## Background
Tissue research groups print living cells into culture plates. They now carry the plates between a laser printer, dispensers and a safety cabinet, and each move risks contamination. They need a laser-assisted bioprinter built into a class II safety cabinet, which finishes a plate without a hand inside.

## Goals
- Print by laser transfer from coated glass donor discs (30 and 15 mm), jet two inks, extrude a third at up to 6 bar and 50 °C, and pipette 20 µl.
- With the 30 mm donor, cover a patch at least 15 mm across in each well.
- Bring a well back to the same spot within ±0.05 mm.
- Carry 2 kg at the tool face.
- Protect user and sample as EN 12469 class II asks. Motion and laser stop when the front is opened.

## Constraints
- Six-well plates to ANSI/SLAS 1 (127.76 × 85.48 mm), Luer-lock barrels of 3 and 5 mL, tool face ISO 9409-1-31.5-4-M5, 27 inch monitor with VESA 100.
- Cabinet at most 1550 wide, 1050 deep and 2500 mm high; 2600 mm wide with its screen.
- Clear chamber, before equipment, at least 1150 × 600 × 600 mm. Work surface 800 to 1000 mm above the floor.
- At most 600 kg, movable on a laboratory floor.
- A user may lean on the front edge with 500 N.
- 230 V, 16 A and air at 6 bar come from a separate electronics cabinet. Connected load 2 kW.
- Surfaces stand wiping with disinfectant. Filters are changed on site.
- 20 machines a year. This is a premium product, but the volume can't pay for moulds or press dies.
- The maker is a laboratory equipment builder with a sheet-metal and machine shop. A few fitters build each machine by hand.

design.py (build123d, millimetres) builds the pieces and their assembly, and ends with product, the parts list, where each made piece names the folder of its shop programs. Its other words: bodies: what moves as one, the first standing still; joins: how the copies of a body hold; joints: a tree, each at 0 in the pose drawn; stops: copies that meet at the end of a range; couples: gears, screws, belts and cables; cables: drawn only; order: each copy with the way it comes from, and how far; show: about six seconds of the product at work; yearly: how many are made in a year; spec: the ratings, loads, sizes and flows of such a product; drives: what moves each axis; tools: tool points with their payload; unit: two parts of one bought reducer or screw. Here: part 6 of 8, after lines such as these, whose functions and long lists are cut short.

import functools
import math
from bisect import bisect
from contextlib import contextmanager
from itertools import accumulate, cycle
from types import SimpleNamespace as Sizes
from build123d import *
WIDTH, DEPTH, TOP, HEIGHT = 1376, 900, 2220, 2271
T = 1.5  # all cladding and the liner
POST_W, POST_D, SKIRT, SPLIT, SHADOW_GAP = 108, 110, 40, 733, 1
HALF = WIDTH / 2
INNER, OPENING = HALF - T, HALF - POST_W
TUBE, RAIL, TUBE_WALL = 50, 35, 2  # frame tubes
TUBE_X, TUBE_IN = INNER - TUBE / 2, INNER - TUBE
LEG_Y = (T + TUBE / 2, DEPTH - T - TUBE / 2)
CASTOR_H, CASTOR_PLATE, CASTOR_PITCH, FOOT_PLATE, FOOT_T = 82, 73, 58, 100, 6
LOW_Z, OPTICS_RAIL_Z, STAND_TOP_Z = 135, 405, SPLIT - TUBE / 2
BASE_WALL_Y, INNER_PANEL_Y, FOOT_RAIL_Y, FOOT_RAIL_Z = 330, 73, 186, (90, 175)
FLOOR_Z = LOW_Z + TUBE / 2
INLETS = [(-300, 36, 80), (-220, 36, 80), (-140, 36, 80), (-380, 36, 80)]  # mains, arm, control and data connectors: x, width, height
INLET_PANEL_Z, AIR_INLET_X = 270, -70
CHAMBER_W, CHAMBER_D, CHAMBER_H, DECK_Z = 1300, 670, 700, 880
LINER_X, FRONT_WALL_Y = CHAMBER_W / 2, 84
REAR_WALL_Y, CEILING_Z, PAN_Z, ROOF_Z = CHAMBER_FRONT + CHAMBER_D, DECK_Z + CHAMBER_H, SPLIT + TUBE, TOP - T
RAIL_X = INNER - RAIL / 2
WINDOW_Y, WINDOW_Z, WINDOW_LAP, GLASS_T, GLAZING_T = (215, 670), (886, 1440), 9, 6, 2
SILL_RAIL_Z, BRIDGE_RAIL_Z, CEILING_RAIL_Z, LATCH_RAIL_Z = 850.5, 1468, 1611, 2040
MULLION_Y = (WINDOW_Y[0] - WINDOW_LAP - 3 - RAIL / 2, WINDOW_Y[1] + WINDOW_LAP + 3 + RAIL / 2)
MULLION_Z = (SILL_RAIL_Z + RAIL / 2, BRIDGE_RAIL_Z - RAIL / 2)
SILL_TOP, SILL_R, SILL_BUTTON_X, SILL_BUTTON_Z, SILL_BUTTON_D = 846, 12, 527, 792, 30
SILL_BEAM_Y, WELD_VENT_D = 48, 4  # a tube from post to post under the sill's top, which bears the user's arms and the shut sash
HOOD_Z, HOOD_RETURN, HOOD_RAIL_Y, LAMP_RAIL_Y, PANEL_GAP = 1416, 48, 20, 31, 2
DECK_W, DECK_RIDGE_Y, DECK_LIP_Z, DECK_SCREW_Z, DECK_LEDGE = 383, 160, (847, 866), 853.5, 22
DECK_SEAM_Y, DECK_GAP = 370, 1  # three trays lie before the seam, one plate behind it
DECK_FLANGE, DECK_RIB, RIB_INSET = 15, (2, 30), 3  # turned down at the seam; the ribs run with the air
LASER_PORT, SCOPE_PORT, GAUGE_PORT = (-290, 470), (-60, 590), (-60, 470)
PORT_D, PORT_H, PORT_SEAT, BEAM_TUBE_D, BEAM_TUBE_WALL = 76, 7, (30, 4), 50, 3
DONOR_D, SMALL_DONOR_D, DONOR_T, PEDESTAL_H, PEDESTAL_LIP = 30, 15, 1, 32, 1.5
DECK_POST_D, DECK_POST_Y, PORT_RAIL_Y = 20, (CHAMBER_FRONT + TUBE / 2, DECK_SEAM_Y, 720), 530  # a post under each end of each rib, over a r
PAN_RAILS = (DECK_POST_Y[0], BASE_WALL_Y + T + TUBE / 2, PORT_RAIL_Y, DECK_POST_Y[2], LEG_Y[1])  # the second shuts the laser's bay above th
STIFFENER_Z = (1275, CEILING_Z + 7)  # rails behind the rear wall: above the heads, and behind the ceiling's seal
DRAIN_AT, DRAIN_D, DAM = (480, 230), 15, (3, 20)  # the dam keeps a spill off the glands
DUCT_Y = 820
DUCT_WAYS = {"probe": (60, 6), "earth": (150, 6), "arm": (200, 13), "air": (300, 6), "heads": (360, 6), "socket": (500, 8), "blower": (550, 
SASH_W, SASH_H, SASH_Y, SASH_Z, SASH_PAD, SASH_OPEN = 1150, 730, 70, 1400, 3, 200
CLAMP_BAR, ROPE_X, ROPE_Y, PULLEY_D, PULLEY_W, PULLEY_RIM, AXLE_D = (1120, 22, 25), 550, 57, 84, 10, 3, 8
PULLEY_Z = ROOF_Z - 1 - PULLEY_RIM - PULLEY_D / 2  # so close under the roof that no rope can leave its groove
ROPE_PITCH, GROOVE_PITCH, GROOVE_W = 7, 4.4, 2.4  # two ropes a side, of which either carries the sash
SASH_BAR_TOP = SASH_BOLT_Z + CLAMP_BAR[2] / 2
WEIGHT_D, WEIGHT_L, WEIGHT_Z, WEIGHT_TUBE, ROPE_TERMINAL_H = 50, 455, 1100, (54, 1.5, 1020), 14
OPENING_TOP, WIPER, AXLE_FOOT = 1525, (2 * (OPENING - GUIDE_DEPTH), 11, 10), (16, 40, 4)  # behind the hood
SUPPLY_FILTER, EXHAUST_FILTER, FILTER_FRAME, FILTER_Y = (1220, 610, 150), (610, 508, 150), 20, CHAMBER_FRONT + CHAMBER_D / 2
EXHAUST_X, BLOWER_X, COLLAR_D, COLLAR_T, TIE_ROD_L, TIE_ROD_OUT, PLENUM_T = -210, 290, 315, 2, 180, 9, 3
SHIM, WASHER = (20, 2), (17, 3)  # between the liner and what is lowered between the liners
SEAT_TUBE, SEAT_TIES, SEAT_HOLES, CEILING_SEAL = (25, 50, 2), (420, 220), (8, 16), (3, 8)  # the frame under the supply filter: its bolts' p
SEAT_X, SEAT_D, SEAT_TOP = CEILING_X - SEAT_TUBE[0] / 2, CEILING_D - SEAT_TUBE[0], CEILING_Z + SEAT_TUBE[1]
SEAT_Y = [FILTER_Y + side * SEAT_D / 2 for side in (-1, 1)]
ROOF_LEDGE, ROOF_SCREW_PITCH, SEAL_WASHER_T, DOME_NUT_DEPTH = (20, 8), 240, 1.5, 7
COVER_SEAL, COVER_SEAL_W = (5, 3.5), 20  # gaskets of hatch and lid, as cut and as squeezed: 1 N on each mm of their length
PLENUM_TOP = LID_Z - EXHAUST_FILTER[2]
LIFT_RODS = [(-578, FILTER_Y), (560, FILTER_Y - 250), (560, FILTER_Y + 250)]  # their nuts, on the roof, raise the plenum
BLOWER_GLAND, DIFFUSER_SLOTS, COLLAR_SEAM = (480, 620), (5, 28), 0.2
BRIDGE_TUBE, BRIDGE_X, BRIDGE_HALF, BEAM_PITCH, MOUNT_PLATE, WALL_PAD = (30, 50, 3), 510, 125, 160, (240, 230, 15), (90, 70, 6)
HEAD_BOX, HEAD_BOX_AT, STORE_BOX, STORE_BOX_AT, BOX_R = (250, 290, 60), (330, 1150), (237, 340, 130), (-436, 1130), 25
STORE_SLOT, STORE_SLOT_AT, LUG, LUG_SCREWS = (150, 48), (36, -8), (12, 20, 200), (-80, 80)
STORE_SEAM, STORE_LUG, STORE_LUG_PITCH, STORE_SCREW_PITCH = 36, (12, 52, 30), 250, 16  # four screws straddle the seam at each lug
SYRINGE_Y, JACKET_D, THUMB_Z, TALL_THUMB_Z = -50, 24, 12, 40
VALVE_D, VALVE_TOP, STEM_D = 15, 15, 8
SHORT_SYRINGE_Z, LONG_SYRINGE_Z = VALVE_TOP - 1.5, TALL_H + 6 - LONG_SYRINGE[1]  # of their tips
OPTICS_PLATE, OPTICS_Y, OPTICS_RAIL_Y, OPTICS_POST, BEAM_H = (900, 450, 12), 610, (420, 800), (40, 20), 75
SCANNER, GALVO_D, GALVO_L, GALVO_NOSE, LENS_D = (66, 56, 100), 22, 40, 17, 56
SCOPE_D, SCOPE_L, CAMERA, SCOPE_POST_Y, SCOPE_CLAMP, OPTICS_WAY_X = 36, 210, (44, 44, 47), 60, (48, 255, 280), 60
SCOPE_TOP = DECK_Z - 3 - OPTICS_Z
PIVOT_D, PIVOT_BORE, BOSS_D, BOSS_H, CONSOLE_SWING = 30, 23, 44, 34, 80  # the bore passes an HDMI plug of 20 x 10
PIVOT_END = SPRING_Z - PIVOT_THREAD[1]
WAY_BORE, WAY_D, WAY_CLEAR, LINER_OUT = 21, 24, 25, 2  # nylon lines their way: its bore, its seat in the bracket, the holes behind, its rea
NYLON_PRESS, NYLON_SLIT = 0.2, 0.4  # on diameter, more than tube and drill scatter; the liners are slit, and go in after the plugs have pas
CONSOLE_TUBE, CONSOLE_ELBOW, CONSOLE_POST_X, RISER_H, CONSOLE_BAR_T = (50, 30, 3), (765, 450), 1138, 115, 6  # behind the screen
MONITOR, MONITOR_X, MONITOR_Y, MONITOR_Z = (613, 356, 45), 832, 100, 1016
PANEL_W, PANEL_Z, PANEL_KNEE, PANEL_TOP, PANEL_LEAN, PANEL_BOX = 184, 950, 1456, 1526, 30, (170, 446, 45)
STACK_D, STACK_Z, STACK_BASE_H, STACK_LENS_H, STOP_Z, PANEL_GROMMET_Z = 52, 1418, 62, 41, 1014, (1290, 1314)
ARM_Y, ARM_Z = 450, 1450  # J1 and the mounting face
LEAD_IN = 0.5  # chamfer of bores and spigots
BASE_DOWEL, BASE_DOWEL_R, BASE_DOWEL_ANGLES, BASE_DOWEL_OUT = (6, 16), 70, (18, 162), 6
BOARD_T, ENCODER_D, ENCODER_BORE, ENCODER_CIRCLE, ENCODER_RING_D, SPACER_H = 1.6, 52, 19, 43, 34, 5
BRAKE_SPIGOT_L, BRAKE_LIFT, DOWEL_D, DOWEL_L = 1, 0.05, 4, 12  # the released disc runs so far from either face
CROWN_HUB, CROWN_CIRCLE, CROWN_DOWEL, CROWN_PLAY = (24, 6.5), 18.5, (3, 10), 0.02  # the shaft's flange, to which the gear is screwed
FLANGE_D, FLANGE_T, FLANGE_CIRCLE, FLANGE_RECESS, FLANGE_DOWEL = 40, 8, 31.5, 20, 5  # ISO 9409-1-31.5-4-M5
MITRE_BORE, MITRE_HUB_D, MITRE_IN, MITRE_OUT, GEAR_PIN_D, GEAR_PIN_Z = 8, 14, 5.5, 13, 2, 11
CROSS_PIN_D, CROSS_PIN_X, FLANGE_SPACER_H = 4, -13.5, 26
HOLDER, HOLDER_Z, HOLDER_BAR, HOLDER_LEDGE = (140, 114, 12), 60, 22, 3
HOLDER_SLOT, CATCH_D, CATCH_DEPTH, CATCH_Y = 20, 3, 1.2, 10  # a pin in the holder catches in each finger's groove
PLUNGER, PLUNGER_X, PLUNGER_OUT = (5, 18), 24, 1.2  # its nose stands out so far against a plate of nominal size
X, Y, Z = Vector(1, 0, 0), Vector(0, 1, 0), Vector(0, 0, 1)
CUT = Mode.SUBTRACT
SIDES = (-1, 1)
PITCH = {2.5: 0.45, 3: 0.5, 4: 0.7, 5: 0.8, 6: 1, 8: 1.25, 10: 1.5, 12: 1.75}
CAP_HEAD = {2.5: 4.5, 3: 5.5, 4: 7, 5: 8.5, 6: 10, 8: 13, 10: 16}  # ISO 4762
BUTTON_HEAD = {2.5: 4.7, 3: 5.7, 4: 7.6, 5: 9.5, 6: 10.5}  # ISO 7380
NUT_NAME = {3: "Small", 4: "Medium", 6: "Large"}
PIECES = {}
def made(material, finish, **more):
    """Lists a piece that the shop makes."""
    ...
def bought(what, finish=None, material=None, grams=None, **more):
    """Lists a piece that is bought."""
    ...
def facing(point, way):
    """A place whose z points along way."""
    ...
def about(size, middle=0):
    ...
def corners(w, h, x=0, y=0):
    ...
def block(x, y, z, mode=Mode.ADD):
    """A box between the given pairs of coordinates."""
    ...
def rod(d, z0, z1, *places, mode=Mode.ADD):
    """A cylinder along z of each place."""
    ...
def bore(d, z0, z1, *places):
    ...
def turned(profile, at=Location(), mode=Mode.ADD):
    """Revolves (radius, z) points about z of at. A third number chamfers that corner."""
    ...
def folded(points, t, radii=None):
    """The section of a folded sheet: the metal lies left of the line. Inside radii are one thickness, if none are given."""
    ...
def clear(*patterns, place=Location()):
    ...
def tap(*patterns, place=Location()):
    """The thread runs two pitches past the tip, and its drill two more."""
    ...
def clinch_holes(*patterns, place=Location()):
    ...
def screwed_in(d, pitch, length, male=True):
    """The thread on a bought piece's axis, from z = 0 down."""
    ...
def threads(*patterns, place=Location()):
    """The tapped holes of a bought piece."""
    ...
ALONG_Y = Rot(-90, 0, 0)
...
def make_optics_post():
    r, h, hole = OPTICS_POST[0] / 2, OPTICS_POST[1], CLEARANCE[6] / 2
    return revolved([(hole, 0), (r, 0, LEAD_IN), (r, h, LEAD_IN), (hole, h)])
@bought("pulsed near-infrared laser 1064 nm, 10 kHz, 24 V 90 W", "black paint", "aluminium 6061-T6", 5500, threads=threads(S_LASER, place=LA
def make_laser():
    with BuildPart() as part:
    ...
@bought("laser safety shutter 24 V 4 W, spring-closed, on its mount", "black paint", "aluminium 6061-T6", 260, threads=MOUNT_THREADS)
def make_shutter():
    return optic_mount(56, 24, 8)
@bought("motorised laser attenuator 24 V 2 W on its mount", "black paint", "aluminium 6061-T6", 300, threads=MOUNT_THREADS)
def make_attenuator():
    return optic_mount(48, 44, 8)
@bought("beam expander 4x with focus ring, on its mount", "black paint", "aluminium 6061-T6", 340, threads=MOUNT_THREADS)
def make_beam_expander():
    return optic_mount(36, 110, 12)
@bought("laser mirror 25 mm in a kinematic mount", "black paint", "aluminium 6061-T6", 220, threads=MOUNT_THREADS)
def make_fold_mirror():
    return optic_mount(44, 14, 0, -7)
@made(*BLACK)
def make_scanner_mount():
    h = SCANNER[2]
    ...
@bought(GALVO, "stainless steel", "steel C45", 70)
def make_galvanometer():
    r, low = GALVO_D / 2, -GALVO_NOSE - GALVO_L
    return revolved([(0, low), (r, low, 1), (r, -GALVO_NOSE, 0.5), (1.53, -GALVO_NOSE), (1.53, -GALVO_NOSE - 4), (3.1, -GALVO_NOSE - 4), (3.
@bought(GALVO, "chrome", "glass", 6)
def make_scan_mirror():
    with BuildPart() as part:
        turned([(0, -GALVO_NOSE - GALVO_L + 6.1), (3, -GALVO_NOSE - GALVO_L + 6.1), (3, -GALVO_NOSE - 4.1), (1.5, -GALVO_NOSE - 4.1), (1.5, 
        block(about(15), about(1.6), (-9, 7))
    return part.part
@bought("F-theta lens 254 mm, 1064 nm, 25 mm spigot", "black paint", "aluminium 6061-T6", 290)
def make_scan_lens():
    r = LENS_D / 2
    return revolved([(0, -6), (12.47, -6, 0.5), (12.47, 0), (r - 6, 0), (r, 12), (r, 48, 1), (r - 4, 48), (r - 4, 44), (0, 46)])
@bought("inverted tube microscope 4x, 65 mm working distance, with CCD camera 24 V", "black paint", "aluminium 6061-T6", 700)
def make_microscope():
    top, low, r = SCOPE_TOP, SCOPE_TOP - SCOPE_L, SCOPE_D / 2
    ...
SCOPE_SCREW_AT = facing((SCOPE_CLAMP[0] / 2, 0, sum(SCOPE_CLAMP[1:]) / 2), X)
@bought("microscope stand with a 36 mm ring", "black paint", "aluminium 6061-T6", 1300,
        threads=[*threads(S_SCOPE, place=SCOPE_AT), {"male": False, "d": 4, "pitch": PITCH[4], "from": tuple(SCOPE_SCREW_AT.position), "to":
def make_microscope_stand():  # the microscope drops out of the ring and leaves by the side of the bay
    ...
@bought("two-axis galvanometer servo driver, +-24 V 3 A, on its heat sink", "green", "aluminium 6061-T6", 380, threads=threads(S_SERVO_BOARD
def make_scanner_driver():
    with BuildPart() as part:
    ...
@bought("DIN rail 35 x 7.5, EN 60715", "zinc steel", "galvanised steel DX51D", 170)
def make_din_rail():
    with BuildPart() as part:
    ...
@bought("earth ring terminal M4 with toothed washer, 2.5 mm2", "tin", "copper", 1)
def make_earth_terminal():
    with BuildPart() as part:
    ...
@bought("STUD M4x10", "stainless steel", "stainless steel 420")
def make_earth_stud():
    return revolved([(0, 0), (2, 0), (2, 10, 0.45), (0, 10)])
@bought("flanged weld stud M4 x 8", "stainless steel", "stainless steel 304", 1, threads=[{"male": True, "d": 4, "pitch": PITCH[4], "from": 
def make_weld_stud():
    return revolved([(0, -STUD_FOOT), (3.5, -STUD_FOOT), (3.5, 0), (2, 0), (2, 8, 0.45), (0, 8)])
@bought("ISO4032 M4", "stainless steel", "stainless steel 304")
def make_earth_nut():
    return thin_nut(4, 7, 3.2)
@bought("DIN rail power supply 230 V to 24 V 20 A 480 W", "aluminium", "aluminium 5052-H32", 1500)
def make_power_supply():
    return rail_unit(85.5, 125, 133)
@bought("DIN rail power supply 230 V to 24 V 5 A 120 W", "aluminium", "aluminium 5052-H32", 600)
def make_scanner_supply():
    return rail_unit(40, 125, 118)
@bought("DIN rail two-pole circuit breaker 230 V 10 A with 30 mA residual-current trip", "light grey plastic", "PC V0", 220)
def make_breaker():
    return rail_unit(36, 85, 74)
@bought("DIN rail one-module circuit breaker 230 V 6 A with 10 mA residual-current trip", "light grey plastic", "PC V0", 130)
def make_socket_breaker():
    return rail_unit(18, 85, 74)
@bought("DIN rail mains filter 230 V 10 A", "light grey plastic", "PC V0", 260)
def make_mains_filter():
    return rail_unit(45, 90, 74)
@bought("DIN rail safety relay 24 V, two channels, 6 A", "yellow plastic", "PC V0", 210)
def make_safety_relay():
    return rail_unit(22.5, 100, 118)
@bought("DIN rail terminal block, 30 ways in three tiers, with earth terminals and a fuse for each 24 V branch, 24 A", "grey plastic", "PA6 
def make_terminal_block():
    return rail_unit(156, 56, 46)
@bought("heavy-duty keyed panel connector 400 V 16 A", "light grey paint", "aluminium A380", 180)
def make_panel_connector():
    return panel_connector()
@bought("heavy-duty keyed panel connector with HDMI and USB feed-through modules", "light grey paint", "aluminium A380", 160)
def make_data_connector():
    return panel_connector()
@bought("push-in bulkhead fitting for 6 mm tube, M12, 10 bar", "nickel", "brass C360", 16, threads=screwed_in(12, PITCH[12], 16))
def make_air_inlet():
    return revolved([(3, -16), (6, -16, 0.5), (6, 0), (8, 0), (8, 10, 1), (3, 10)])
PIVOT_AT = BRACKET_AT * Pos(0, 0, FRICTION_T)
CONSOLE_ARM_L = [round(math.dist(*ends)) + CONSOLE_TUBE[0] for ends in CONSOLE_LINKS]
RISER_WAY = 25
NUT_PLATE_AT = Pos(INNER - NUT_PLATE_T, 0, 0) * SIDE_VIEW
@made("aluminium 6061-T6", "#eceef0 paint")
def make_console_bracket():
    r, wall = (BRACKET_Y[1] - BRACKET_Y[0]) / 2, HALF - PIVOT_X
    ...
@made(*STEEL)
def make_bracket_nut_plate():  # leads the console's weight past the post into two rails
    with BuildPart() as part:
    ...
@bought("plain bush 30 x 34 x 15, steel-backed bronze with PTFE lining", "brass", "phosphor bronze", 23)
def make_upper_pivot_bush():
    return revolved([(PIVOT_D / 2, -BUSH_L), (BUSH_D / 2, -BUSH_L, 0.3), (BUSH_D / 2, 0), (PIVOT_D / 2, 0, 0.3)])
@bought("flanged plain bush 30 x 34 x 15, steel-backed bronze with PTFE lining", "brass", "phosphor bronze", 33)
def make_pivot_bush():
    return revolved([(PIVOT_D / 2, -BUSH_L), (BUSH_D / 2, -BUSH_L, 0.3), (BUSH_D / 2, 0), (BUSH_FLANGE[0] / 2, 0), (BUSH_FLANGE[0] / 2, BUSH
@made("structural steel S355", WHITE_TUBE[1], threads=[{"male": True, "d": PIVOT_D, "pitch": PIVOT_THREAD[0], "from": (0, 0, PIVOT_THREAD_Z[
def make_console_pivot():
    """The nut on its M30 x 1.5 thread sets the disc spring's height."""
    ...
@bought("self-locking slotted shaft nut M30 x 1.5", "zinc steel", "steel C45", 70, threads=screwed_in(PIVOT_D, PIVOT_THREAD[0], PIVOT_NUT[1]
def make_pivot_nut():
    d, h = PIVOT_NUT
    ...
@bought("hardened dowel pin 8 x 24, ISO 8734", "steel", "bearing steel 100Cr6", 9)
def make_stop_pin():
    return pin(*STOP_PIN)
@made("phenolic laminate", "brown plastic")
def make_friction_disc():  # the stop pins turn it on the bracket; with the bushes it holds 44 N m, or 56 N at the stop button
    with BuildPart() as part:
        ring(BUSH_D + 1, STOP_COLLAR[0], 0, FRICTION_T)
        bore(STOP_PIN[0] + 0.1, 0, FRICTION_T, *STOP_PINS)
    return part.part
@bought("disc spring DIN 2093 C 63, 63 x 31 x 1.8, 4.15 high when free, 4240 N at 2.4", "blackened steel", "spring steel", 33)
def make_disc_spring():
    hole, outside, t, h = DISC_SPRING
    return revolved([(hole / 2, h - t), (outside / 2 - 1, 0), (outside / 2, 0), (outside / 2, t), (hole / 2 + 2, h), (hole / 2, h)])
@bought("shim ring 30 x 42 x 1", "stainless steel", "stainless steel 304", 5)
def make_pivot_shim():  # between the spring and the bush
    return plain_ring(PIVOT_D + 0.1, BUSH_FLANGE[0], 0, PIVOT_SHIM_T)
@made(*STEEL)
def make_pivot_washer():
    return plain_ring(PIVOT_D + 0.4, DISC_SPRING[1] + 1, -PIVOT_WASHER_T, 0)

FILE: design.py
def slit_liner(profile):
    with BuildPart() as part:
        turned(profile)
        block((0, WAY_CLEAR), about(NYLON_SLIT), (-200, 200), CUT)
    return part.part


@bought("slit flanged nylon cable bush 21 x 24 x 30", "black plastic", "PA6", 4)
def make_console_bush():
    hole, r = WAY_BORE / 2, (WAY_D + NYLON_PRESS) / 2
    return slit_liner([(hole, -30, 0.4), (r, -30, LEAD_IN), (r, 0), (r + 2, 0), (r + 2, 1.5), (hole, 1.5, 1)])


@bought("slit nylon tube 23.2 x 21, cut to length", "black plastic", "PA6", 9)
def make_pivot_liner():
    hole, r, top = WAY_BORE / 2, (PIVOT_BORE + NYLON_PRESS) / 2, PIVOT_AT.position.Z + BOSS_H - PIVOT_END
    return slit_liner([(hole, -LINER_OUT), (r, -LINER_OUT), (r, top, 0.3), (hole, top)])


def console_arm(length):
    """The cables come in from below at one end, and leave by the riser at the other."""
    end = (length - CONSOLE_TUBE[0]) / 2
    with BuildPart() as part:
        tube(Plane.YZ, *CONSOLE_TUBE, length)
        for side in SIDES:
            wall_holes(RISER_WAY, Z * side, CONSOLE_TUBE[1], (side * end, 0, 0))
    return part.part


@made(*WHITE_TUBE)
def make_inner_console_arm():
    return console_arm(CONSOLE_ARM_L[0])


@made(*WHITE_TUBE)
def make_outer_console_arm():
    return console_arm(CONSOLE_ARM_L[1])


@made(*WHITE_TUBE)
def make_console_riser():
    return round_tube(BOSS_D, 3, RISER_H)


@bought("ribbed tube insert 44 with a 24 mm cable way", "white plastic", "LDPE", 5)
def make_riser_cap():
    r, seat, hole = BOSS_D / 2 - 0.5, BOSS_D / 2 - 3 + 0.04, WAY_D / 2
    return revolved([(hole, 0), (seat - 2, 0), (seat - 2, -10), (seat, -10, 0.5), (seat, 0), (r, 0), (r, 3, 1), (hole, 3)])


@bought("ribbed tube insert 50 x 30", "white plastic", "LDPE", 6)
def make_tube_cap():
    w, h, wall = CONSOLE_TUBE
    with BuildPart() as part:
        sheet(about(w), about(h), 3, wall + 1.5)
        with BuildSketch():
            RectangleRounded(w - 2 * wall, h - 2 * wall, 1.5)
        extrude(amount=-10)
    return part.part


@made(*WHITE_TUBE)
def make_console_bar():
    with BuildPart() as part:
        sheet((-65, PANEL_X + 60 - MONITOR_X - MONITOR[0] / 2), about(130), CONSOLE_BAR_T, 6)
        clear(S_MONITOR, S_PANEL, place=MONITOR_AT * Pos(0, 0, -CONSOLE_BAR_T))
    return part.part


@bought("27 inch touch monitor 24 V 40 W, VESA 100", "#2b2b33 plastic", "ABS", 5200, threads=threads(S_MONITOR, place=MONITOR_AT))
def make_monitor():
    w, h, d = MONITOR
    with BuildPart() as part:
        with BuildSketch(Plane.XY.offset(d - 16)):
            RectangleRounded(w, h, 3)
        extrude(amount=16)
        sheet(about(w - 160), about(h - 200), d - 16, 20)
        block(about(w - 12), about(h - 16, 2), (d - 1, d), CUT)
        tap(S_MONITOR, place=MONITOR_AT)
    return part.part


@bought("27 inch touch monitor 24 V 40 W, VESA 100", "#4a4660 plastic", "glass", 500)
def make_screen():
    w, h, d = MONITOR
    with BuildPart() as part:
        block(about(w - 15), about(h - 19, 2), (d - 1, d - 0.2))
    return part.part


PANEL_AT = Pos(PANEL_X, MONITOR_Y, 0)
PANEL_BOX_Z = (STACK_Z - PANEL_BOX[1], STACK_Z)


@made(*DARK)
def make_control_panel():
    lean = (PANEL_TOP - PANEL_KNEE) * math.tan(math.radians(PANEL_LEAN))
    with BuildPart() as part:
        extrude(Plane.YZ * folded([(lean, PANEL_TOP), (0, PANEL_KNEE), (0, PANEL_Z)], T), PANEL_W / 2, both=True)
        fillet(part.edges().filter_by(Axis.Y).group_by(Axis.Z)[0].sort_by(Axis.X)[0], 24)
        fillet(part.edges().filter_by(lambda e: abs(e.length - T) < 0.01 and e.center().Z > PANEL_TOP - T), 20)
        with BuildSketch(Plane.XZ):  # the stack light stands in this notch
            with Locations((0, STACK_Z + 4)):
                RectangleRounded(STACK_D + 16, 200, 4, align=(Align.CENTER, Align.MIN))
        extrude(amount=60, both=True, mode=CUT)
        bore(22.3, -5, 5, PANEL_AT.inverse() * STOP_AT)
        clinch_holes(S_STOP, place=PANEL_AT)
    return part.part


@made(*DARK)
def make_control_box():
    w, h, d = PANEL_BOX
    with BuildPart() as part:
        extrude(Pos(0, 0, PANEL_BOX_Z[0] + T) * folded([(w / 2, T), (w / 2, d), (-w / 2, d), (-w / 2, T)], T), h - 2 * T, dir=Z)
        bore(12, -5, 5, *[facing((0, d, z), Y) for z in PANEL_GROMMET_Z])
        clear(*S_PANEL_BOX, place=PANEL_AT)
        clinch_holes(S_PANEL, place=PANEL_AT)
    return part.part


@made(*DARK_BAR)
def make_control_box_lug():
    return lug()


@made(*DARK)
def make_control_box_lid():
    with BuildPart() as part:
        sheet(about(PANEL_BOX[0]), (T, STACK_D + 6), r=3)
        bore(12, 0, T, (0, STACK_D / 2))
        clear(S_STACK, place=PANEL_AT * Pos(0, 0, STACK_Z - T))
    return part.part


STACK = "LED stack light 52 mm, 24 V 4 W, four colours"


@bought(STACK, "white plastic", "PC", 90, threads=threads(S_STACK, place=STACK_AT))
def make_stack_light_base():
    with BuildPart() as part:
        rod(STACK_D, 0, STACK_BASE_H)
        rod(10, 0, STACK_BASE_H + 4 * STACK_LENS_H)
        turned([(0, 0), (STACK_D / 2, 0), (STACK_D / 2, 14, 2), (0, 14)], Pos(0, 0, STACK_BASE_H + 4 * STACK_LENS_H))
        tap(S_STACK, place=STACK_AT)
    return part.part


def lens():
    return plain_ring(10, STACK_D, 0, STACK_LENS_H)


@bought(STACK, "#3aa5e8 plastic", "PC", 40)
def make_blue_lens():
    return lens()


@bought(STACK, "#3fe03a plastic", "PC", 40)
def make_green_lens():
    return lens()


@bought(STACK, "#ff8c1e plastic", "PC", 40)
def make_amber_lens():
    return lens()


@bought(STACK, "#f01e22 plastic", "PC", 40)
def make_red_lens():
    return lens()


STOP = "emergency stop button 22 mm with collar, two break contacts 24 V 3 A"


@bought(STOP, "#f2cf1d plastic", "PC", 70)
def make_stop_collar():
    with BuildPart() as part:
        sheet(about(84), about(84), 14, 8)
        rod(22, -34, 0)
        clear(S_STOP, place=STOP_AT)
        bore(7, 3, 14, *corners(66, 66))
    return part.part


@bought(STOP, "#c8281e plastic", "PC", 15)
def make_stop_button():
    return revolved([(0, 14), (13, 14), (13, 22), (21, 24), (21, 34, 3), (8, 34), (8, 33), (0, 33)])


# ================================================================ Standard screws and pins
def screw_solid(kind, d, length):
    """Its origin lies under the head; the shank points to -z."""
    key = {2.5: 2, 3: 2.5, 4: 3, 5: 4, 6: 5, 8: 6}[d] * (1 if kind == "Cap" else 0.8)
    r = (CAP_HEAD if kind == "Cap" else BUTTON_HEAD)[d] / 2
    head = [(r, 0), (r, d, d / 10), (0, d)] if kind == "Cap" else [(r, 0), (r, 0.08 * d), (0.9 * r, 0.24 * d), (0.55 * r, 0.55 * d), (0, 0.55 * d)]
    with BuildPart() as part:
        turned([(0, -length), (d / 2, -length, d / 9), (d / 2, 0), *head])
        with BuildSketch(Plane.XY.offset(head[-1][1])):
            RegularPolygon(key / 2, 6, major_radius=False)
        extrude(amount=-0.6 * head[-1][1], mode=CUT)
    return part.part


def pin(d, length):
    return revolved([(0, 0), (d / 2, 0, 0.3), (d / 2, length, 0.3), (0, length)])


@bought("ISO2338 4x12")
def make_dowel():
    return pin(DOWEL_D, DOWEL_L)


@bought("ISO2338 6x16", "stainless steel", "stainless steel 303")
def make_base_dowel():
    return pin(*BASE_DOWEL)


@bought("INSERT M4x5")
def make_large_insert():
    return plain_ring(4, 5, -5, 0)


@bought("INSERT M2.5x4")
def make_small_insert():
    return plain_ring(2.5, 3.5, -4, 0)


@bought("ISO2338 5x10")
def make_flange_dowel():
    return pin(FLANGE_DOWEL, 10)


@bought("ISO2338 4x30")
def make_cross_pin():
    return pin(CROSS_PIN_D, 30)


@bought("ISO2338 3x12")
def make_catch_pin():
    return pin(CATCH_D, HOLDER[2])


@bought("ISO2338 3x10")
def make_crown_dowel():
    return pin(*CROWN_DOWEL)


@bought(f"ROD M6x{TIE_ROD_L}", "stainless steel", "stainless steel 304")
def make_tie_rod():
    return revolved([(0, -TIE_ROD_L), (3, -TIE_ROD_L), (3, 0), (0, 0)])


@bought("DIN1587 M6", "stainless steel", "stainless steel 304")
def make_dome_nut():
    with BuildPart() as part:
        add(thin_nut(6, 10, 4.8))
        rod(9.5, 4.8, 7.25)
        with Locations((0, 0, 7.25)):
            Sphere(4.75, arc_size1=0, align=None)
        bore(6, 0, DOME_NUT_DEPTH + 0.2)
    return part.part


@bought("ISO7040 M6", "stainless steel", "stainless steel 304")
def make_lock_nut():
    with BuildPart() as part:
        add(thin_nut(6, 10, 5.2))
        turned([(3, 5.2), (4.7, 5.2), (4, 7), (3, 7)])
    return part.part


@bought("swaged rope terminal M4 for 2 mm wire rope", "stainless steel", "stainless steel 316", 4, threads=screwed_in(4, PITCH[4], 10))
def make_rope_terminal():
    return revolved([(0, -10), (2, -10, 0.4), (2, 0), (3, 0), (3, 5), (2.2, 6), (2.2, ROPE_TERMINAL_H), (0, ROPE_TERMINAL_H)])


def set_screw(length):
    return revolved([(0, -length), (2, -length, 0.45), (2, 0), (1.1, 0), (1.1, -2), (0, -2)])


@bought("ISO4026 M4x6")
def make_set_screw():
    return set_screw(6)


@bought("ISO4026 M4x5", "stainless steel", "stainless steel 304")
def make_short_set_screw():
    return set_screw(5)


@bought("spring plunger M5 x 18 with round-nosed pin, 2.3 travel, 6 to 19 N", "stainless steel", "stainless steel 303", 2, threads=screwed_in(PLUNGER[0], PITCH[5], PLUNGER[1]))
def make_plate_plunger():  # drawn with its pin pressed in by the plate's flange; the smallest plate still presses it in by 0.6
    r, length, tip = PLUNGER[0] / 2, PLUNGER[1], PLUNGER[1] + PLUNGER_OUT
    return revolved([(0, -tip), (1.2, -tip, 0.7), (1.2, -length), (r, -length, 0.4), (r, 0), (0.8, 0), (0.8, -2), (0, -2)])


@bought("spring pin 2 x 14, ISO 8752", "blackened steel", "spring steel", 0.3)
def make_gear_pin():
    return pin(GEAR_PIN_D + 0.04, MITRE_HUB_D)


# ================================================================ Assembly, step by step
# The screws of arm, bridge, blower, optics and stages, and the tie rods, go in with medium thread lock; it is listed as no join
COPIES, BODIES, JOINS, ORDER = {}, {"frame": []}, [], [[]]
WORK = Sizes(body="frame")


def numbers(vector):
    return [round(v, 3) + 0.0 for v in vector]


def way_of(at, way=Z):
    return (at * Pos(way)).position - at.position


def copy(name, at):
    COPIES.setdefault(name, []).append(at)
    BODIES.setdefault(WORK.body, []).append(f"{name}-{len(COPIES[name])}")
    return BODIES[WORK.body][-1]


def step(names, way=Z, travel=150, **more):
    ORDER[-1].append({"put": names, **({} if "path" in more else {"from": numbers(way), "travel": travel}), **more})
    return names if len(names) > 1 else names[0]


def put(name, *places, way=Z, travel=150, **more):
    """One step: copies of one piece, which come from that way."""
    return step([copy(name, at) for at in places or [Location()]], way, travel, **more)


def on(body, name, at):
    """A copy on another body than the one being built."""
    with building(body):
        return copy(name, at)

def screw_name(s):
    name = f"{s.kind} screw M{s.d:g}x{s.length}"
    PIECES[name] = {"bought": f"{'ISO4762' if s.kind == 'Cap' else 'ISO7380'} M{s.d:g}x{s.length}", "finish": "stainless steel", "material": "stainless steel 304"}
    return name


def fasten(*patterns, frame=Location(), then=None):
    """then: the further way out, where it isn't straight."""
    for s in patterns:
        way = way_of(frame * s.at[0])
        put(screw_name(s), *[frame * at for at in s.at], way=way, travel=s.length + 1, **({"path": [numbers(way * (s.length + 1)), *then]} if then else {}))


def join(kind, one, *others):
    JOINS.extend([one, other, kind] for other in others)
    return one


@contextmanager
def building(body):
    WORK.body, before = body, WORK.body
    yield
    WORK.body = before


@contextmanager
def group(name, way=Z, travel=150, **more):
    """Built aside, then brought in as one."""
    ORDER.append([])
    yield
    steps = ORDER.pop()
    ORDER[-1].append({"group": name, "steps": steps})
    step(["@" + name], way, travel, **more)


def weld_on(name, at, way, *to, travel=150):
    return join("weld", put(name, at, way=way, travel=travel), *to)  # TIG; the studs by discharge


def press_in(name, at, into, way=None, travel=40, kind="press"):
    return join(kind, put(name, at, way=way or way_of(at), travel=travel), into)


def screw_in(name, at, nut=None):
    """Into a tapped hole, or through a sheet and its nut."""
    put(name, at, way=way_of(at), travel=40)
    if nut:
        put(nut, at * Pos(0, 0, -T) * Rot(180, 0, 0), way=-way_of(at), travel=30)


def set_inserts(s, into):
    name = "Large insert" if s.d == 4 else "Small insert"
    join("press", into, *step([copy(name, at * Pos(0, 0, -s.grip)) for at in s.at], way_of(s.at[0]), 10))


def set_rivet_nuts(s, *tubes):
    """One under each screw; the tubes take them in turn."""
    nuts = [copy(f"{NUT_NAME[s.d]} rivet nut", at * Pos(0, 0, -s.grip)) for at in s.at]
    step(nuts, way_of(s.at[0]), 12)
    for nut, host in zip(nuts, cycle(tubes)):
        join("crimp", nut, host)


def clinch(d, faces, host, t=T, nut=None):
    """Nuts behind a sheet; faces: on its front."""
    join("press", host, *[put(nut or f"{NUT_NAME[d]} clinch nut", at * Pos(0, 0, -t) * Rot(180, 0, 0), way=-way_of(at), travel=5) for at in faces])


def under(*patterns):
    return [at * Pos(0, 0, -s.grip) for s in patterns for at in s.at]


def with_nuts(name, at, way, patterns, t=T, travel=150, nut=None):
    """A sheet that comes with the nuts for these screws."""
    with group(f"{name.lower()} {len(COPIES.get(name, [])) + 1}", way, travel):
        host = put(name, at)
        clinch(patterns[0].d, under(*patterns), host, t, nut)
    return host


def earth(where, host):
    at = EARTH_AT[where]
    if where in ("pan", "base wall"):  # no hole in these
        weld_on("Weld stud", at, way_of(at), host, travel=20)
    else:
        press_in("Earth stud", at * Pos(0, 0, -T), host, -way_of(at), 12)
    put("Earth terminal", at, way=way_of(at), travel=12)
    put("Earth nut", at * Pos(0, 0, 1), way=way_of(at), travel=12)


def bearing(number, at, housing, shaft_body, way, travel=40):
    """Both rings of a ball bearing; gives the inner one."""
    outer, inner = step([copy(f"Bearing {number} outer", at), on(shaft_body, f"Bearing {number} inner", at)], way, travel)
    join("press", outer, housing)
    return inner


def flip(side):
    """Leaves the right-hand copy as it is, and turns the left-hand one over about y."""
    return Rot(0, 90 - 90 * side, 0)


def about_face(side):
    return Rot(0, 0, 90 - 90 * side)


def build_stand():
    sides = []
    for side, s in enumerate(SIDES):
        with group(f"stand side {side + 1}", X * s, 300):
            rails = [put("Side rail", Pos(s * TUBE_X, MID_Y, LOW_Z) * about_face(s))]
            legs = [weld_on("Leg", Pos(s * TUBE_X, y, (SPLIT + CASTOR_H + FOOT_T) / 2), Y * way, rails[0]) for y, way in zip(LEG_Y, SIDES)]
            rails += [weld_on(name, Pos(s * TUBE_X, MID_Y, z) * about_face(s), X * s, *legs) for name, z in (("Side rail", OPTICS_RAIL_Z), ("Head rail", STAND_TOP_Z))]
            set_rivet_nuts(S_STAND_PANEL[side], *rails[:2])
            for leg, foot in zip(legs, FOOT_XY[2 * side:]):
                weld_on("Foot plate", Pos(*foot, CASTOR_H), -Z, leg)
        sides.append((legs, rails))
    legs, rails = ([list(pair) for pair in zip(*parts)] for parts in zip(*sides))
    low = weld_on("Cross rail", Pos(0, BASE_WALL_Y + T + TUBE / 2, LOW_Z), -Z, *rails[0])
    low_rear = weld_on("Cross rail", Pos(0, LEG_Y[1], LOW_Z) * HALF_TURN, Y, *legs[1])
    weld_on("Foot rail", Location(), -Z, *rails[0], travel=200)
    floor = join("weld", with_nuts("Base floor", Pos(0, 0, FLOOR_Z), Z, [S_DIN_RAIL], travel=700), low, low_rear)
    earth("floor", floor)
    front, rear = (weld_on("Optics rail", Pos(0, y, OPTICS_RAIL_Z), Z, *rails[1], travel=400) for y in OPTICS_RAIL_Y)
    set_rivet_nuts(S_OPTICS, front, front, rear)
    set_rivet_nuts(S_BASE_WALL, weld_on("Cross rail", Pos(0, BASE_WALL_Y + T + TUBE / 2, STAND_TOP_Z), Z, *rails[2]))
    set_rivet_nuts(S_REAR_PANEL, low_rear, weld_on("Cross rail", Pos(0, LEG_Y[1], STAND_TOP_Z) * HALF_TURN, Z, *legs[1]))
    for side, s in enumerate(SIDES):
        join("weld", with_nuts("Stand post", STAND_POST_AT[side] * Pos(0, 0, sum(STAND_CLAD) / 2) * flip(s), -Y, [S_INNER_PANEL[side]]), legs[0][side])
        weld_on("Stand corner", Pos(s * HALF, DEPTH, 0) * Rot(0, 0, 45 - 45 * s), Y, legs[1][side])
    for foot, pattern in zip(FOOT_XY, S_CASTOR):
        put("Castor", Pos(*foot), way=-Z)
        fasten(pattern)


def build_base_electrics():
    rail = put("Din rail", DIN_RAIL_AT, path=[[0, 0, 60], [0, 300, 0]])
    fasten(S_DIN_RAIL)
    for name, x in zip(("Breaker", "Mains filter", "Power supply", "Scanner supply", "Safety relay", "Terminal block", "Socket breaker"), DIN_X):
        join("snap", put(name, DIN_RAIL_AT * Pos(x, 0, 0), path=[[0, 0, 30], [0, 300, 0]]), rail)


def build_optics():
    for p in OPTICS_POSTS:
        put("Optics post", Pos(*p, OPTICS_RAIL_Z + TUBE / 2), travel=400)
    with group("optics", Z, 400):
        put("Optics plate", OPTICS_AT)
        for name, at, pattern in (("Laser", LASER_AT, S_LASER), *zip(("Shutter", "Attenuator", "Beam expander", "Fold mirror", "Fold mirror"), (SHUTTER_AT, ATTENUATOR_AT, EXPANDER_AT, *FOLD_AT), S_MOUNTS),
                                  ("Microscope stand", SCOPE_AT, S_SCOPE), ("Scanner driver", SERVO_BOARD_AT, S_SERVO_BOARD)):
            put(name, at)
            fasten(pattern)
        with group("scanner"):
            mount = put("Scanner mount", SCANNER_AT)
            for body, at, screw in zip(("x mirror", "y mirror"), GALVO_AT, GALVO_SCREWS_AT):
                step([copy("Galvanometer", at), on(body, "Scan mirror", at)], way_of(at, -Z), 100)
                put("Set screw", SCANNER_AT * screw, way=way_of(screw), travel=20)
            press_in("Scan lens", SCANNER_AT * Pos(0, 0, SCANNER[2]), mount, kind="glue")
        fasten(S_SCANNER)
    fasten(S_OPTICS)


def clad_stand():
    with group("base wall", path=[[0, 0, 42], [0, -500, 0]]):
        earth("base wall", put("Base wall", BASE_WALL_AT))
    fasten(S_BASE_WALL)
    for side, s in enumerate(SIDES):
        put("Inner panel", INNER_PANEL_AT[side], way=-Y, travel=400)
        fasten(S_INNER_PANEL[side])


def close_stand():
    put("Microscope", SCOPE_AT, path=[[0, 0, SCOPE_L - SCOPE_TOP + 5], [900, 0, 0]])
    put("Set screw", SCOPE_AT * SCOPE_SCREW_AT, path=[[20, 0, 0], [0, 0, -110], [900, 0, 0]])
    for side, s in enumerate(SIDES):
        put("Stand panel", STAND_PANEL_AT[side], way=X * s)
        fasten(S_STAND_PANEL[side])
    with group("rear panel", Y):
        panel = put("Rear panel", REAR_PANEL_AT)
        clinch(3, under(*S_INLET), panel)
        earth("rear panel", panel)
        screw_in("Air inlet", facing((AIR_INLET_X, DEPTH, INLET_PANEL_Z), Y), "Inlet nut")
    fasten(S_REAR_PANEL)
    for name, (x, w, h), pattern in zip(["Panel connector"] * 3 + ["Data connector"], INLETS, S_INLET):
        put(name, Pos(x, DEPTH, INLET_PANEL_Z) * FRONT_VIEW * Rot(0, 180, 0), way=Y)
        fasten(pattern)


def weld_ribs(name, places, deck):
    ribs = [copy(name, Pos(x - DECK_RIB[0] / 2, 0, RIB_LOW) * SIDE_VIEW) for x in places]
    step(ribs, -Z, 40)
    join("weld", deck, *ribs)  # stitched from below
    return ribs


def weld_shell():
    """The stainless shell, on its sole frame."""
    pan = put("Drain pan", Pos(0, 0, PAN_Z))
    soles = [weld_on("Sole rail", Pos(s * TUBE_X, MID_Y, SPLIT + TUBE / 2), -Z, pan) for s in SIDES]
    ties = [weld_on("Cross rail", Pos(0, y, SPLIT + TUBE / 2) * Rot(90, 0, 0), -Z, *soles, pan) for y in PAN_RAILS]
    for pattern, host in zip((*S_TIE, S_SILL), (*soles, ties[0])):
        set_rivet_nuts(pattern, host)
    earth("pan", pan)
    weld_on("Drain valve", Pos(*DRAIN_AT, PAN_Z), -Z, pan)
    weld_on("Pan dam", Pos(0, REAR_WALL_Y, PAN_Z + T), Z, pan)
    join("weld", pan, *put("Deck post", *[Pos(x, y, PAN_Z + T) for x in DECK_POST_X for y in DECK_POST_Y]))
    tubes = [weld_on("Beam tube", Pos(*p, PAN_Z + T), Z, pan) for p in (LASER_PORT, SCOPE_PORT, GAUGE_PORT)]
    liners = [weld_on("Liner side", at, X * s, pan) for at, s in zip(LINER_AT, SIDES)]
    rear = join("weld", with_nuts("Rear wall", REAR_WALL_AT, Y, ON_REAR_WALL, travel=250), *liners)
    stiffeners = [weld_on("Wall stiffener", Pos(0, REAR_WALL_Y + T + RAIL / 2, z), Y, rear, *liners, travel=250) for z in STIFFENER_Z]
    for x in about(HEAD_BOX[0] - 2 * T - LUG[0]):
        weld_on("Wall upright", Pos(HEAD_BOX_AT[0] + x, REAR_WALL_Y + T + RAIL / 2, sum(UPRIGHT_Z) / 2), Y, rear, pan, stiffeners[0], travel=250)
        weld_on("Box lug", HEAD_BOX_FRAME * Pos(x, 0, 0), -Y, rear, travel=800)
    for at, pattern in zip(CLIP_AT, S_CLIP):
        put("Cable clip", at, way=Y)
        fasten(pattern)
    for p in corners(STORE_BOX[0] - 2 * T - STORE_LUG[0], STORE_LUG_PITCH):
        weld_on("Store box lug", STORE_BOX_FRAME * Pos(*p), -Y, rear, travel=800)
    tops = []
    for side, (liner, s) in enumerate(zip(liners, SIDES)):
        with group(f"deck strip {side + 1}", -Y, 800):
            strip = put("Deck strip", Pos(s * (LINER_X + DECK_HALF + DECK_GAP) / 2, 0, DECK_Z - T))
            weld_ribs("Strip rib", [s * (DECK_HALF + DECK_GAP + RIB_INSET)], strip)
        join("weld", strip, liner)
        sill, latch = (weld_on("Skin rail", Pos(s * RAIL_X, SHELL_RAIL_Y, z) * flip(s), X * s, liner) for z in (SILL_RAIL_Z, LATCH_RAIL_Z))
        walls = []
        for z, pattern in ((BRIDGE_RAIL_Z, S_BRIDGE[side]), (CEILING_RAIL_Z, S_CEILING[side])):
            with group(f"wall rail {side + 1} at {z}", X * s):
                walls.append(put("Wall rail", Pos(s * RAIL_X, SHELL_RAIL_Y, z) * flip(s)))
                set_rivet_nuts(pattern, walls[-1])
        join("weld", liner, *walls)
        tops += [weld_on("Top rail", Pos(s * RAIL_X, SHELL_RAIL_Y, TOP_RAIL_Z), X * s, liner)] * 3
        fore, aft = (weld_on("Mullion", Pos(s * RAIL_X, y, sum(MULLION_Z) / 2) * about_face(s), X * s, sill, walls[0]) for y in MULLION_Y)
        set_rivet_nuts(S_SKIN[side], fore, fore, aft, aft)
        for pattern in (S_BLUE[side], S_LATCH[side]):
            set_rivet_nuts(pattern, walls[0], latch)
    set_rivet_nuts(S_ROOF, *tops)
    back = join("weld", with_nuts("Back", Pos(0, DEPTH, 0), Y, [S_HATCH], nut="Blind clinch nut"), pan, *liners)
    with group("front wall", -Y):
        front = put("Front wall", FRONT_WALL_AT)
        clinch(3, [*under(*S_DECK), *BUFFER_AT], front)
    join("weld", front, pan, *liners)
    ledges = [weld_on("Roof ledge", Pos(0, y, ROOF_Z), Z, wall, *liners) for y, wall in zip(LEDGE_Y, (front, back))]
    axles = []
    for side, s in enumerate(SIDES):
        weld_on("Weight tube", Pos(s * WEIGHT_X, ROPE_Y, WEIGHT_Z - 10), -Y, front)
        axles.append(weld_on("Pulley axle", AXLE_AT[side], Y, front))
    with group("right post", -Y):
        right = put("Right post", STAND_POST_AT[1])
        clinch(3, under(S_GUIDE[1], *S_SWITCH), right)
        weld_on("Bracket nut plate", NUT_PLATE_AT, Y, right, soles[1], sill)
    posts = [join("weld", post, front, sole) for post, sole in zip((with_nuts("Left post", STAND_POST_AT[0], -Y, [S_GUIDE[0]]), right), soles)]
    weld_on("Sill beam", Pos(0, SILL_BEAM_Y, SILL_TOP - T - RAIL / 2), -Y, *posts)  # a jig sets it from the rail that the sill is screwed to; its top beads are dressed flush
    lamp_rail = weld_on("Lamp rail", Pos(0, LAMP_RAIL_Y, LAMP_RAIL_Z), -Y, *posts)
    for pattern in (S_HOOD_LOW, *S_LAMP):
        set_rivet_nuts(pattern, lamp_rail)
    set_rivet_nuts(S_HOOD_TOP, weld_on("Hood rail", Pos(0, HOOD_RAIL_Y, TOP_RAIL_Z), -Y, *posts))
    return Sizes(pan=pan, liners=liners, tubes=tubes, rear=rear, front=front, posts=posts, axles=axles, brim=[*tops[::3], *ledges])


def build_bridge():
    with group("bridge", Z, 900):
        plate = put("Mounting plate", Pos(0, ARM_Y, ARM_Z))
        beams = [weld_on("Bridge beam", Pos(0, ARM_Y + s * BEAM_PITCH / 2, BRIDGE_Z), Z, plate) for s in SIDES]
        for s in SIDES:
            rail = weld_on("Bridge rail", Pos(s * BRIDGE_X, ARM_Y, BRIDGE_Z) * about_face(s), X * s, *beams)
            for end, y in zip(SIDES, PAD_Y):
                at = Pos(s * BRIDGE_X, ARM_Y, BRIDGE_Z) * flip(s) * Rot(90 - 90 * end, 0, 0) * Pos(0, BRIDGE_HALF, 0) * Rot(0, 0, -45) * Pos(0, BRACE_L / 2, 0)
                brace = weld_on("Bridge brace", at, Z, rail)
                weld_on("Bridge pad", Pos(s * (LINER_X - SHIM[1] - WALL_PAD[2] / 2) - WALL_PAD[2] / 2, y, BRIDGE_SCREW_Z) * SIDE_VIEW, X * s, brace)
        for x, y in BASE_DOWELS:
            press_in("Base dowel", Pos(x, ARM_Y + y, ARM_Z - BASE_DOWEL_OUT), plate, -Z)
    for s, pattern in zip(SIDES, S_BRIDGE):
        put("Wall shim", *[at * Pos(0, 0, T - pattern.grip) for at in pattern.at], way=-Z, travel=40)
        put("Large washer", *[at * Pos(0, 0, -WASHER[1]) for at in pattern.at], way=-Z, travel=40)
        fasten(pattern, then=[[0, 0, -80], [-s * 100, 0, 0], [0, -900, 0]])


def tie_down(points, z):
    """Rods stand in the plenum's top; their nuts bear on sealing washers at z."""
    put("Tie rod", *[Pos(*p, z + SEAL_WASHER_T + TIE_ROD_OUT) for p in points], travel=TIE_ROD_L)
    put("Sealing washer", *[Pos(*p, z) for p in points], travel=30)
    put("Lock nut", *[Pos(*p, z + SEAL_WASHER_T) for p in points], travel=30)


def build_air_path():
    """To change the supply filter: its eight bolts come out from the chamber and the lid's screws from the roof, the three nuts on the roof raise the plenum by 5, and it slides out through the hatch.
    The exhaust filter lifts out of the roof once the lid is off."""
    with group("ceiling", path=[[0, 0, 45], [0, 25, 0], [0, 0, 700]]):
        ceiling = put("Ceiling", Pos(0, 0, SEAT_TOP))
        rails = [weld_on("Filter rail", Pos(0, y, SEAT_Z) * Rot(0, 0, -90 * s), -Z, ceiling) for y, s in zip(SEAT_Y, SIDES)]
        set_rivet_nuts(S_DIFFUSER, *rails)
        ends = [weld_on(f"{name} ceiling rail", Pos(s * SEAT_X, FILTER_Y, SEAT_Z) * about_face(-s), X * s, ceiling, *rails) for name, s in zip(("Left", "Right"), SIDES)]
        join("glue", put("Ceiling seal", Pos(0, FILTER_Y, STIFFENER_Z[1] - CEILING_SEAL[1] / 2), way=-Z), *rails, *ends)
        put("Diffuser", Pos(0, 0, CEILING_Z - 1), way=-Z)
        fasten(S_DIFFUSER)
    for s, pattern in zip(SIDES, S_CEILING):
        put("Wall shim", *[at * Pos(0, 0, T - pattern.grip) for at in pattern.at], travel=40)
        put("Sealing washer", *[at * Pos(0, 0, -SEAL_WASHER_T) for at in pattern.at], path=[[-s * 80, 0, 0], [0, 0, 700]])
        fasten(pattern, then=[[-s * 60, 0, 0], [0, 0, 700]])
    put("Supply filter", Pos(0, FILTER_Y, SEAT_TOP + T), way=Y, travel=800)
    with group("plenum", path=[[0, 0, 20], [0, 25, 0], [0, 0, 600]]):
        plenum = put("Plenum", PLENUM_AT)
        for side, s in enumerate(SIDES):
            with group(f"plenum side {side + 1}", Y * s):
                wall = put("Plenum side", PLENUM_AT * about_face(s))
                clinch(6, under(S_SIDE_FOOT)[side::2], wall, PLENUM_T)
            join("weld", wall, plenum)  # TIG; the beads fill the corners under the bends, and are dressed flush with the feet
        clinch(6, [*under(S_CRADLE, S_FOOT), *[Pos(*p, PLENUM_TOP) for p in EXHAUST_TIES + LIFT_RODS]], plenum, PLENUM_T)
        press_in("Blower gland", Pos(*BLOWER_GLAND, PLENUM_TOP), plenum, kind="snap")
        with group("blower", -Z, 400):
            put("Blower cradle", CRADLE_AT)
            step([copy("Blower motor", BLOWER_AT), on("impeller", "Impeller", BLOWER_AT)], Z, 250)
            fasten(S_BLOWER)
        fasten(S_CRADLE)
    for k, at in enumerate(S_SIDE_FOOT.at + S_FOOT.at, 1):
        inward = (Vector(0, FILTER_Y, TIE_HEAD_Z) - at.position).normalized()
        with group(f"filter bolt {k}", path=[[0, 0, -235], numbers(inward * 70), [0, 0, -190], [0, -900, 0]]):
            put("Tie rod", at * Pos(0, 0, DOME_NUT_DEPTH))
            put("Dome nut", at, way=-Z, travel=20)  # run home on the rod with high-strength thread lock, so that both turn as one bolt
            put("Sealing washer", at * Pos(0, 0, -SEAL_WASHER_T), travel=TIE_ROD_L)
    return plenum


def close_roof(shell, plenum):
    with group("roof", Z, 200):
        roof = put("Roof", Pos(0, 0, ROOF_Z))
        clinch(4, under(S_EXHAUST_LID), roof, nut="Blind clinch nut")
        step([copy("Damper", DAMPER_AT), on("damper", "Damper blade", BLADE_AT)], -Z)
        fasten(S_DAMPER)
    join("glue", roof, *shell.brim, "Damper-1")  # silicone sealant, all round and on the screws
    fasten(S_ROOF, S_ROOF_LEDGE)
    tie_down(LIFT_RODS, TOP)
    join("rests", put("Exhaust filter", Pos(EXHAUST_X, FILTER_Y, PLENUM_TOP), travel=200), plenum)  # until the lid and its tie rods clamp it
    put("Lid gasket", LID_AT)
    with group("exhaust lid"):
        weld_on("Exhaust collar", Pos(EXHAUST_X, FILTER_Y, COLLAR_Z), Z, put("Exhaust lid", LID_AT * Pos(0, 0, COVER_SEAL[1])))
    tie_down(EXHAUST_TIES, COLLAR_Z)
    fasten(S_EXHAUST_LID)
    put("Hatch gasket", HATCH_AT, way=Y)
    put("Filter hatch", HATCH_AT * Pos(0, 0, COVER_SEAL[1]), way=Y)
    fasten(S_HATCH)


def build_sash(shell):
    for side, s in enumerate(SIDES):
        put("Sash guide", GUIDE_AT[side], path=[[-s * 30, 0, 0], [0, 0, 1500]])
        fasten(S_GUIDE[side])
        for p in POST_WAYS:
            join("press", put("Grommet", facing((s * OPENING, *p), X * -s), path=[[-s * 10, 0, 0], [0, -100, 0]]), shell.posts[side])
    for name, z, pattern in zip(("Sash switch", "Sash sensor"), SWITCH_Z, S_SWITCH):
        put(name, Pos(OPENING - 7, 34, z) * SIDE_VIEW, path=[[-20, 0, 0], [0, -100, 0]])
        fasten(pattern)
    press_in("Sash wiper", Pos(0, FRONT_WALL_Y, OPENING_TOP + 2), shell.front, -Y, 100, "glue")
    with building("sash"):
        with group("sash", Z, 900):
            glass = put("Sash", Pos(0, SASH_Y + GLASS_T, SASH_Z) * FRONT_VIEW)
            press_in("Sash bar", SASH_BAR_AT, glass, -Y, kind="glue")  # structural silicone
            put("Glass bush", *under(S_SASH), way=Y, travel=10)
            put("Glass washer", *S_SASH.at, way=Y, travel=10)
            fasten(S_SASH)
            press_in("Sash pull", Pos(0, SASH_Y, SASH_Z + 1), glass, -Y, kind="glue")
            put("Rope terminal", *[Pos(*p, SASH_BAR_TOP) for p in corners(2 * ROPE_X, ROPE_PITCH, 0, ROPE_Y)], travel=30)
    for name, side, s in zip(("left", "right"), (0, 1), SIDES):
        put("Buffer", BUFFER_AT[side], path=[[0, -8, 0], [0, 0, 120]])
        with building(f"{name} weight"):
            put("Counterweight", Pos(s * WEIGHT_X, ROPE_Y, WEIGHT_Z), travel=1200)
            put("Rope terminal", *[Pos(s * WEIGHT_X, y, WEIGHT_Z + WEIGHT_L) for y in about(ROPE_PITCH, ROPE_Y)], travel=700)
        with building(f"{name} pulley"):
            put("Pulley", AXLE_AT[side], path=[[0, -13.5, 0], [0, 0, 120]])
        join("snap", put("Clip", Pos(s * (ROPE_X + PULLEY_D / 2), ROPE_Y + AXLE_GROOVE[0] + 0.02, PULLEY_Z) * ALONG_Y, travel=100), shell.axles[side])
    with building("sash"):
        put("Sash magnet", SASH_BAR_AT, way=-Y)
        fasten(S_MAGNET)

def sleeve_head(index, pattern):
    """A nozzle head: sleeve, syringe, needle and air adapter."""
    at, tall = SLEEVE_AT[index], index == 1
    axis = at * Pos(0, SYRINGE_Y, 0)
    with group(f"sleeve {index + 1}", -Y):
        body = put("Extruder sleeve" if tall else "Valve sleeve", at)
        set_inserts(pattern, body)
        press_in("Large insert", at * (TALL_THUMB_AT if tall else THUMB_AT), body)
    fasten(pattern)
    if tall:
        with group("heater", Z, 150):
            jacket = put("Heater jacket", axis)
            press_in("Heater", axis * Pos(0, HEATER_Y, JACKET_Z), jacket, -Z, kind="glue")  # thermal cement
            press_in("Heat break", axis, jacket, -Z, 60, "glue")
    seat = put("Extruder stem" if tall else "Micro valve", axis)
    barrel = press_in("Long syringe" if tall else "Short syringe", axis * Pos(0, 0, LONG_SYRINGE_Z if tall else SHORT_SYRINGE_Z), seat, travel=90)
    press_in("Extruder needle" if tall else "Valve needle", axis, seat, -Z, 60)
    top = axis * Pos(0, 0, SYRINGE_TOPS[index])
    join("press", put("Slim syringe adapter" if tall else "Syringe adapter", top, travel=40, turn={"at": numbers(top.position), "axis": numbers(Z), "angle": 90}), barrel)
    name, out, z = ("Long thumbscrew", STEM_D / 2 + 16, TALL_THUMB_Z) if tall else ("Thumbscrew", VALVE_D / 2 + 12, THUMB_Z)
    put(name, at * facing((0, SYRINGE_Y - out, z), -Y), way=-Y, travel=20)


def furnish_chamber(shell):
    for x, d in DUCT_WAYS.values():
        press_in(GLAND_NAME[d], facing((x, DUCT_Y, PAN_Z), -Z), shell.pan, travel=15, kind="snap")
    for x, z in REAR_WALL_GLANDS:
        press_in("Small gland", facing((x, REAR_WALL_Y, z), -Y), shell.rear, kind="snap")
    put("Airflow probe", PROBE_FRAME, path=[[0, -20, 0], [0, 0, -100], [0, -800, 0]])
    fasten(S_PROBE, then=[[0, 0, -100], [0, -800, 0]])
    for name, p, beam_tube in zip(("Port ring", "Port ring", "Gauge ring"), (LASER_PORT, SCOPE_PORT, GAUGE_PORT), shell.tubes):
        at = Pos(*p, DECK_Z)
        with group(f"port at {p[0]}, {p[1]}", path=[[0, 0, 120], [0, -700, 0]]):
            port = put(name, at)
            put("Port seal", at * Pos(0, 0, sum(PORT_GROOVE[1:]) / 2), way=-Z)
            press_in("Gap gauge" if p == GAUGE_PORT else "Port window", at * Pos(0, 0, PORT_H * (p == GAUGE_PORT)), port, travel=130, kind="glue")
        join("press", f"Port seal-{len(COPIES['Port seal'])}", beam_tube)
    lift_off = [[0, 0, 20], [0, -800, 0]]
    with group("deck plate", path=lift_off):
        ribs = weld_ribs("Plate rib", [RIB_INSET - DECK_HALF, *DECK_POST_X[1:-1], DECK_HALF - RIB_INSET], put("Deck plate"))
    for k, rib in enumerate(ribs):
        join("rests", rib, f"Deck post-{3 * k + 2}", f"Deck post-{3 * k + 3}")
    for k, (x, pattern) in enumerate(zip(DECK_X, S_DECK), 1):
        with group(f"deck tray {k}", path=lift_off):
            weld_ribs("Tray rib", row(3, x, DECK_W / 2 - RIB_INSET), put("Deck tray", Pos(x, 0, 0)))
        fasten(pattern)
    post = join("rests", put("Donor pedestal", Pos(*LASER_PORT, DECK_Z + PORT_H)), "Port ring-1")
    join("rests", put("Donor disc", Pos(*LASER_PORT, DONOR_Z - DONOR_T)), post)
    with_nuts("Entry plate", ENTRY_FRAME, -Y, [S_ENTRY_BLOCK], 2, 800)
    fasten(S_ENTRY)
    for name, at, pattern in (("Entry frame", ENTRY_FRAME * Pos(0, 0, 2), S_ENTRY_BLOCK), ("Wall socket", WALL_SOCKET_FRAME, S_WALL_SOCKET), ("Valve block", MANIFOLD_FRAME, S_MANIFOLD),
                              ("Service cover", SERVICE_FRAME, S_SERVICE)):
        put(name, at, way=-Y, travel=800)
        fasten(pattern)
    put("Spacer", *[HEAD_BOARD_FRAME * Pos(*p) for p in HEAD_BOARD_HOLES], way=-Y)
    put("Head board", HEAD_BOARD_FRAME * Pos(0, 0, SPACER_H), way=-Y)
    fasten(S_HEAD_BOARD)
    with group("head box", -Y, 800):
        face = put("Head box face", HEAD_FACE_AT)
        weld_on("Head box band", HEAD_BOX_FRAME, Y, face)
        press_in("Grommet", HEATER_WAY, face)
        for name, head in LIFTS.items():
            step([copy(f"{head.kind} stage", head.stage), on(name, f"{head.kind} carriage", head.stage)], Y)
            fasten(head.stage_screws)
            with building(name):
                put("Stage yoke", head.yoke, way=Y)
                fasten(head.yoke_screws)
        for index, (name, at) in enumerate(zip(HEAD_BODIES, AIR_FITTING_AT)):
            with building(name):
                sleeve_head(index, LIFTS[name].rib_screws if name in LIFTS else S_SLEEVE)
            press_in("Air fitting", at, face, kind="snap")
        with building("pipette"):
            with group("pipette holder", -Y):
                holder = put("Pipette holder", PIPETTE_AT)
                set_inserts(PIPETTE_LIFT.rib_screws, holder)
            fasten(PIPETTE_LIFT.rib_screws)
    fasten(*S_HEAD_BOX)
    with building("pipette"):
        join("rests", put("Pipette", PIPETTE_AT * Pos(0, PIPETTE_Y, 0), path=[[0, 0, 14], [0, -700, 0]]), holder)
    put("Store box skirt", STORE_BOX_FRAME, way=-Y, travel=800)
    fasten(*S_STORE_SKIRT)
    with group("store box", -Y, 800):
        face = put("Store box face", STORE_FACE_AT)
        weld_on("Store box band", STORE_BOX_FRAME, Y, face)
        dock = press_in("Cartridge dock", TRAY_AT, face, Y, 150, "glue")
    fasten(*S_STORE_BOX)
    join("rests", put("Ink cartridge", TRAY_AT * Pos(-28, -STORE_SLOT[1] / 2, -52), way=-Y), dock)
    join("rests", put("Small donor pedestal", TRAY_AT * Pos(44, PORT_SEAT[1] - 0.5 - STORE_SLOT[1] / 2, -70) * ALONG_Y, way=-Y), dock)
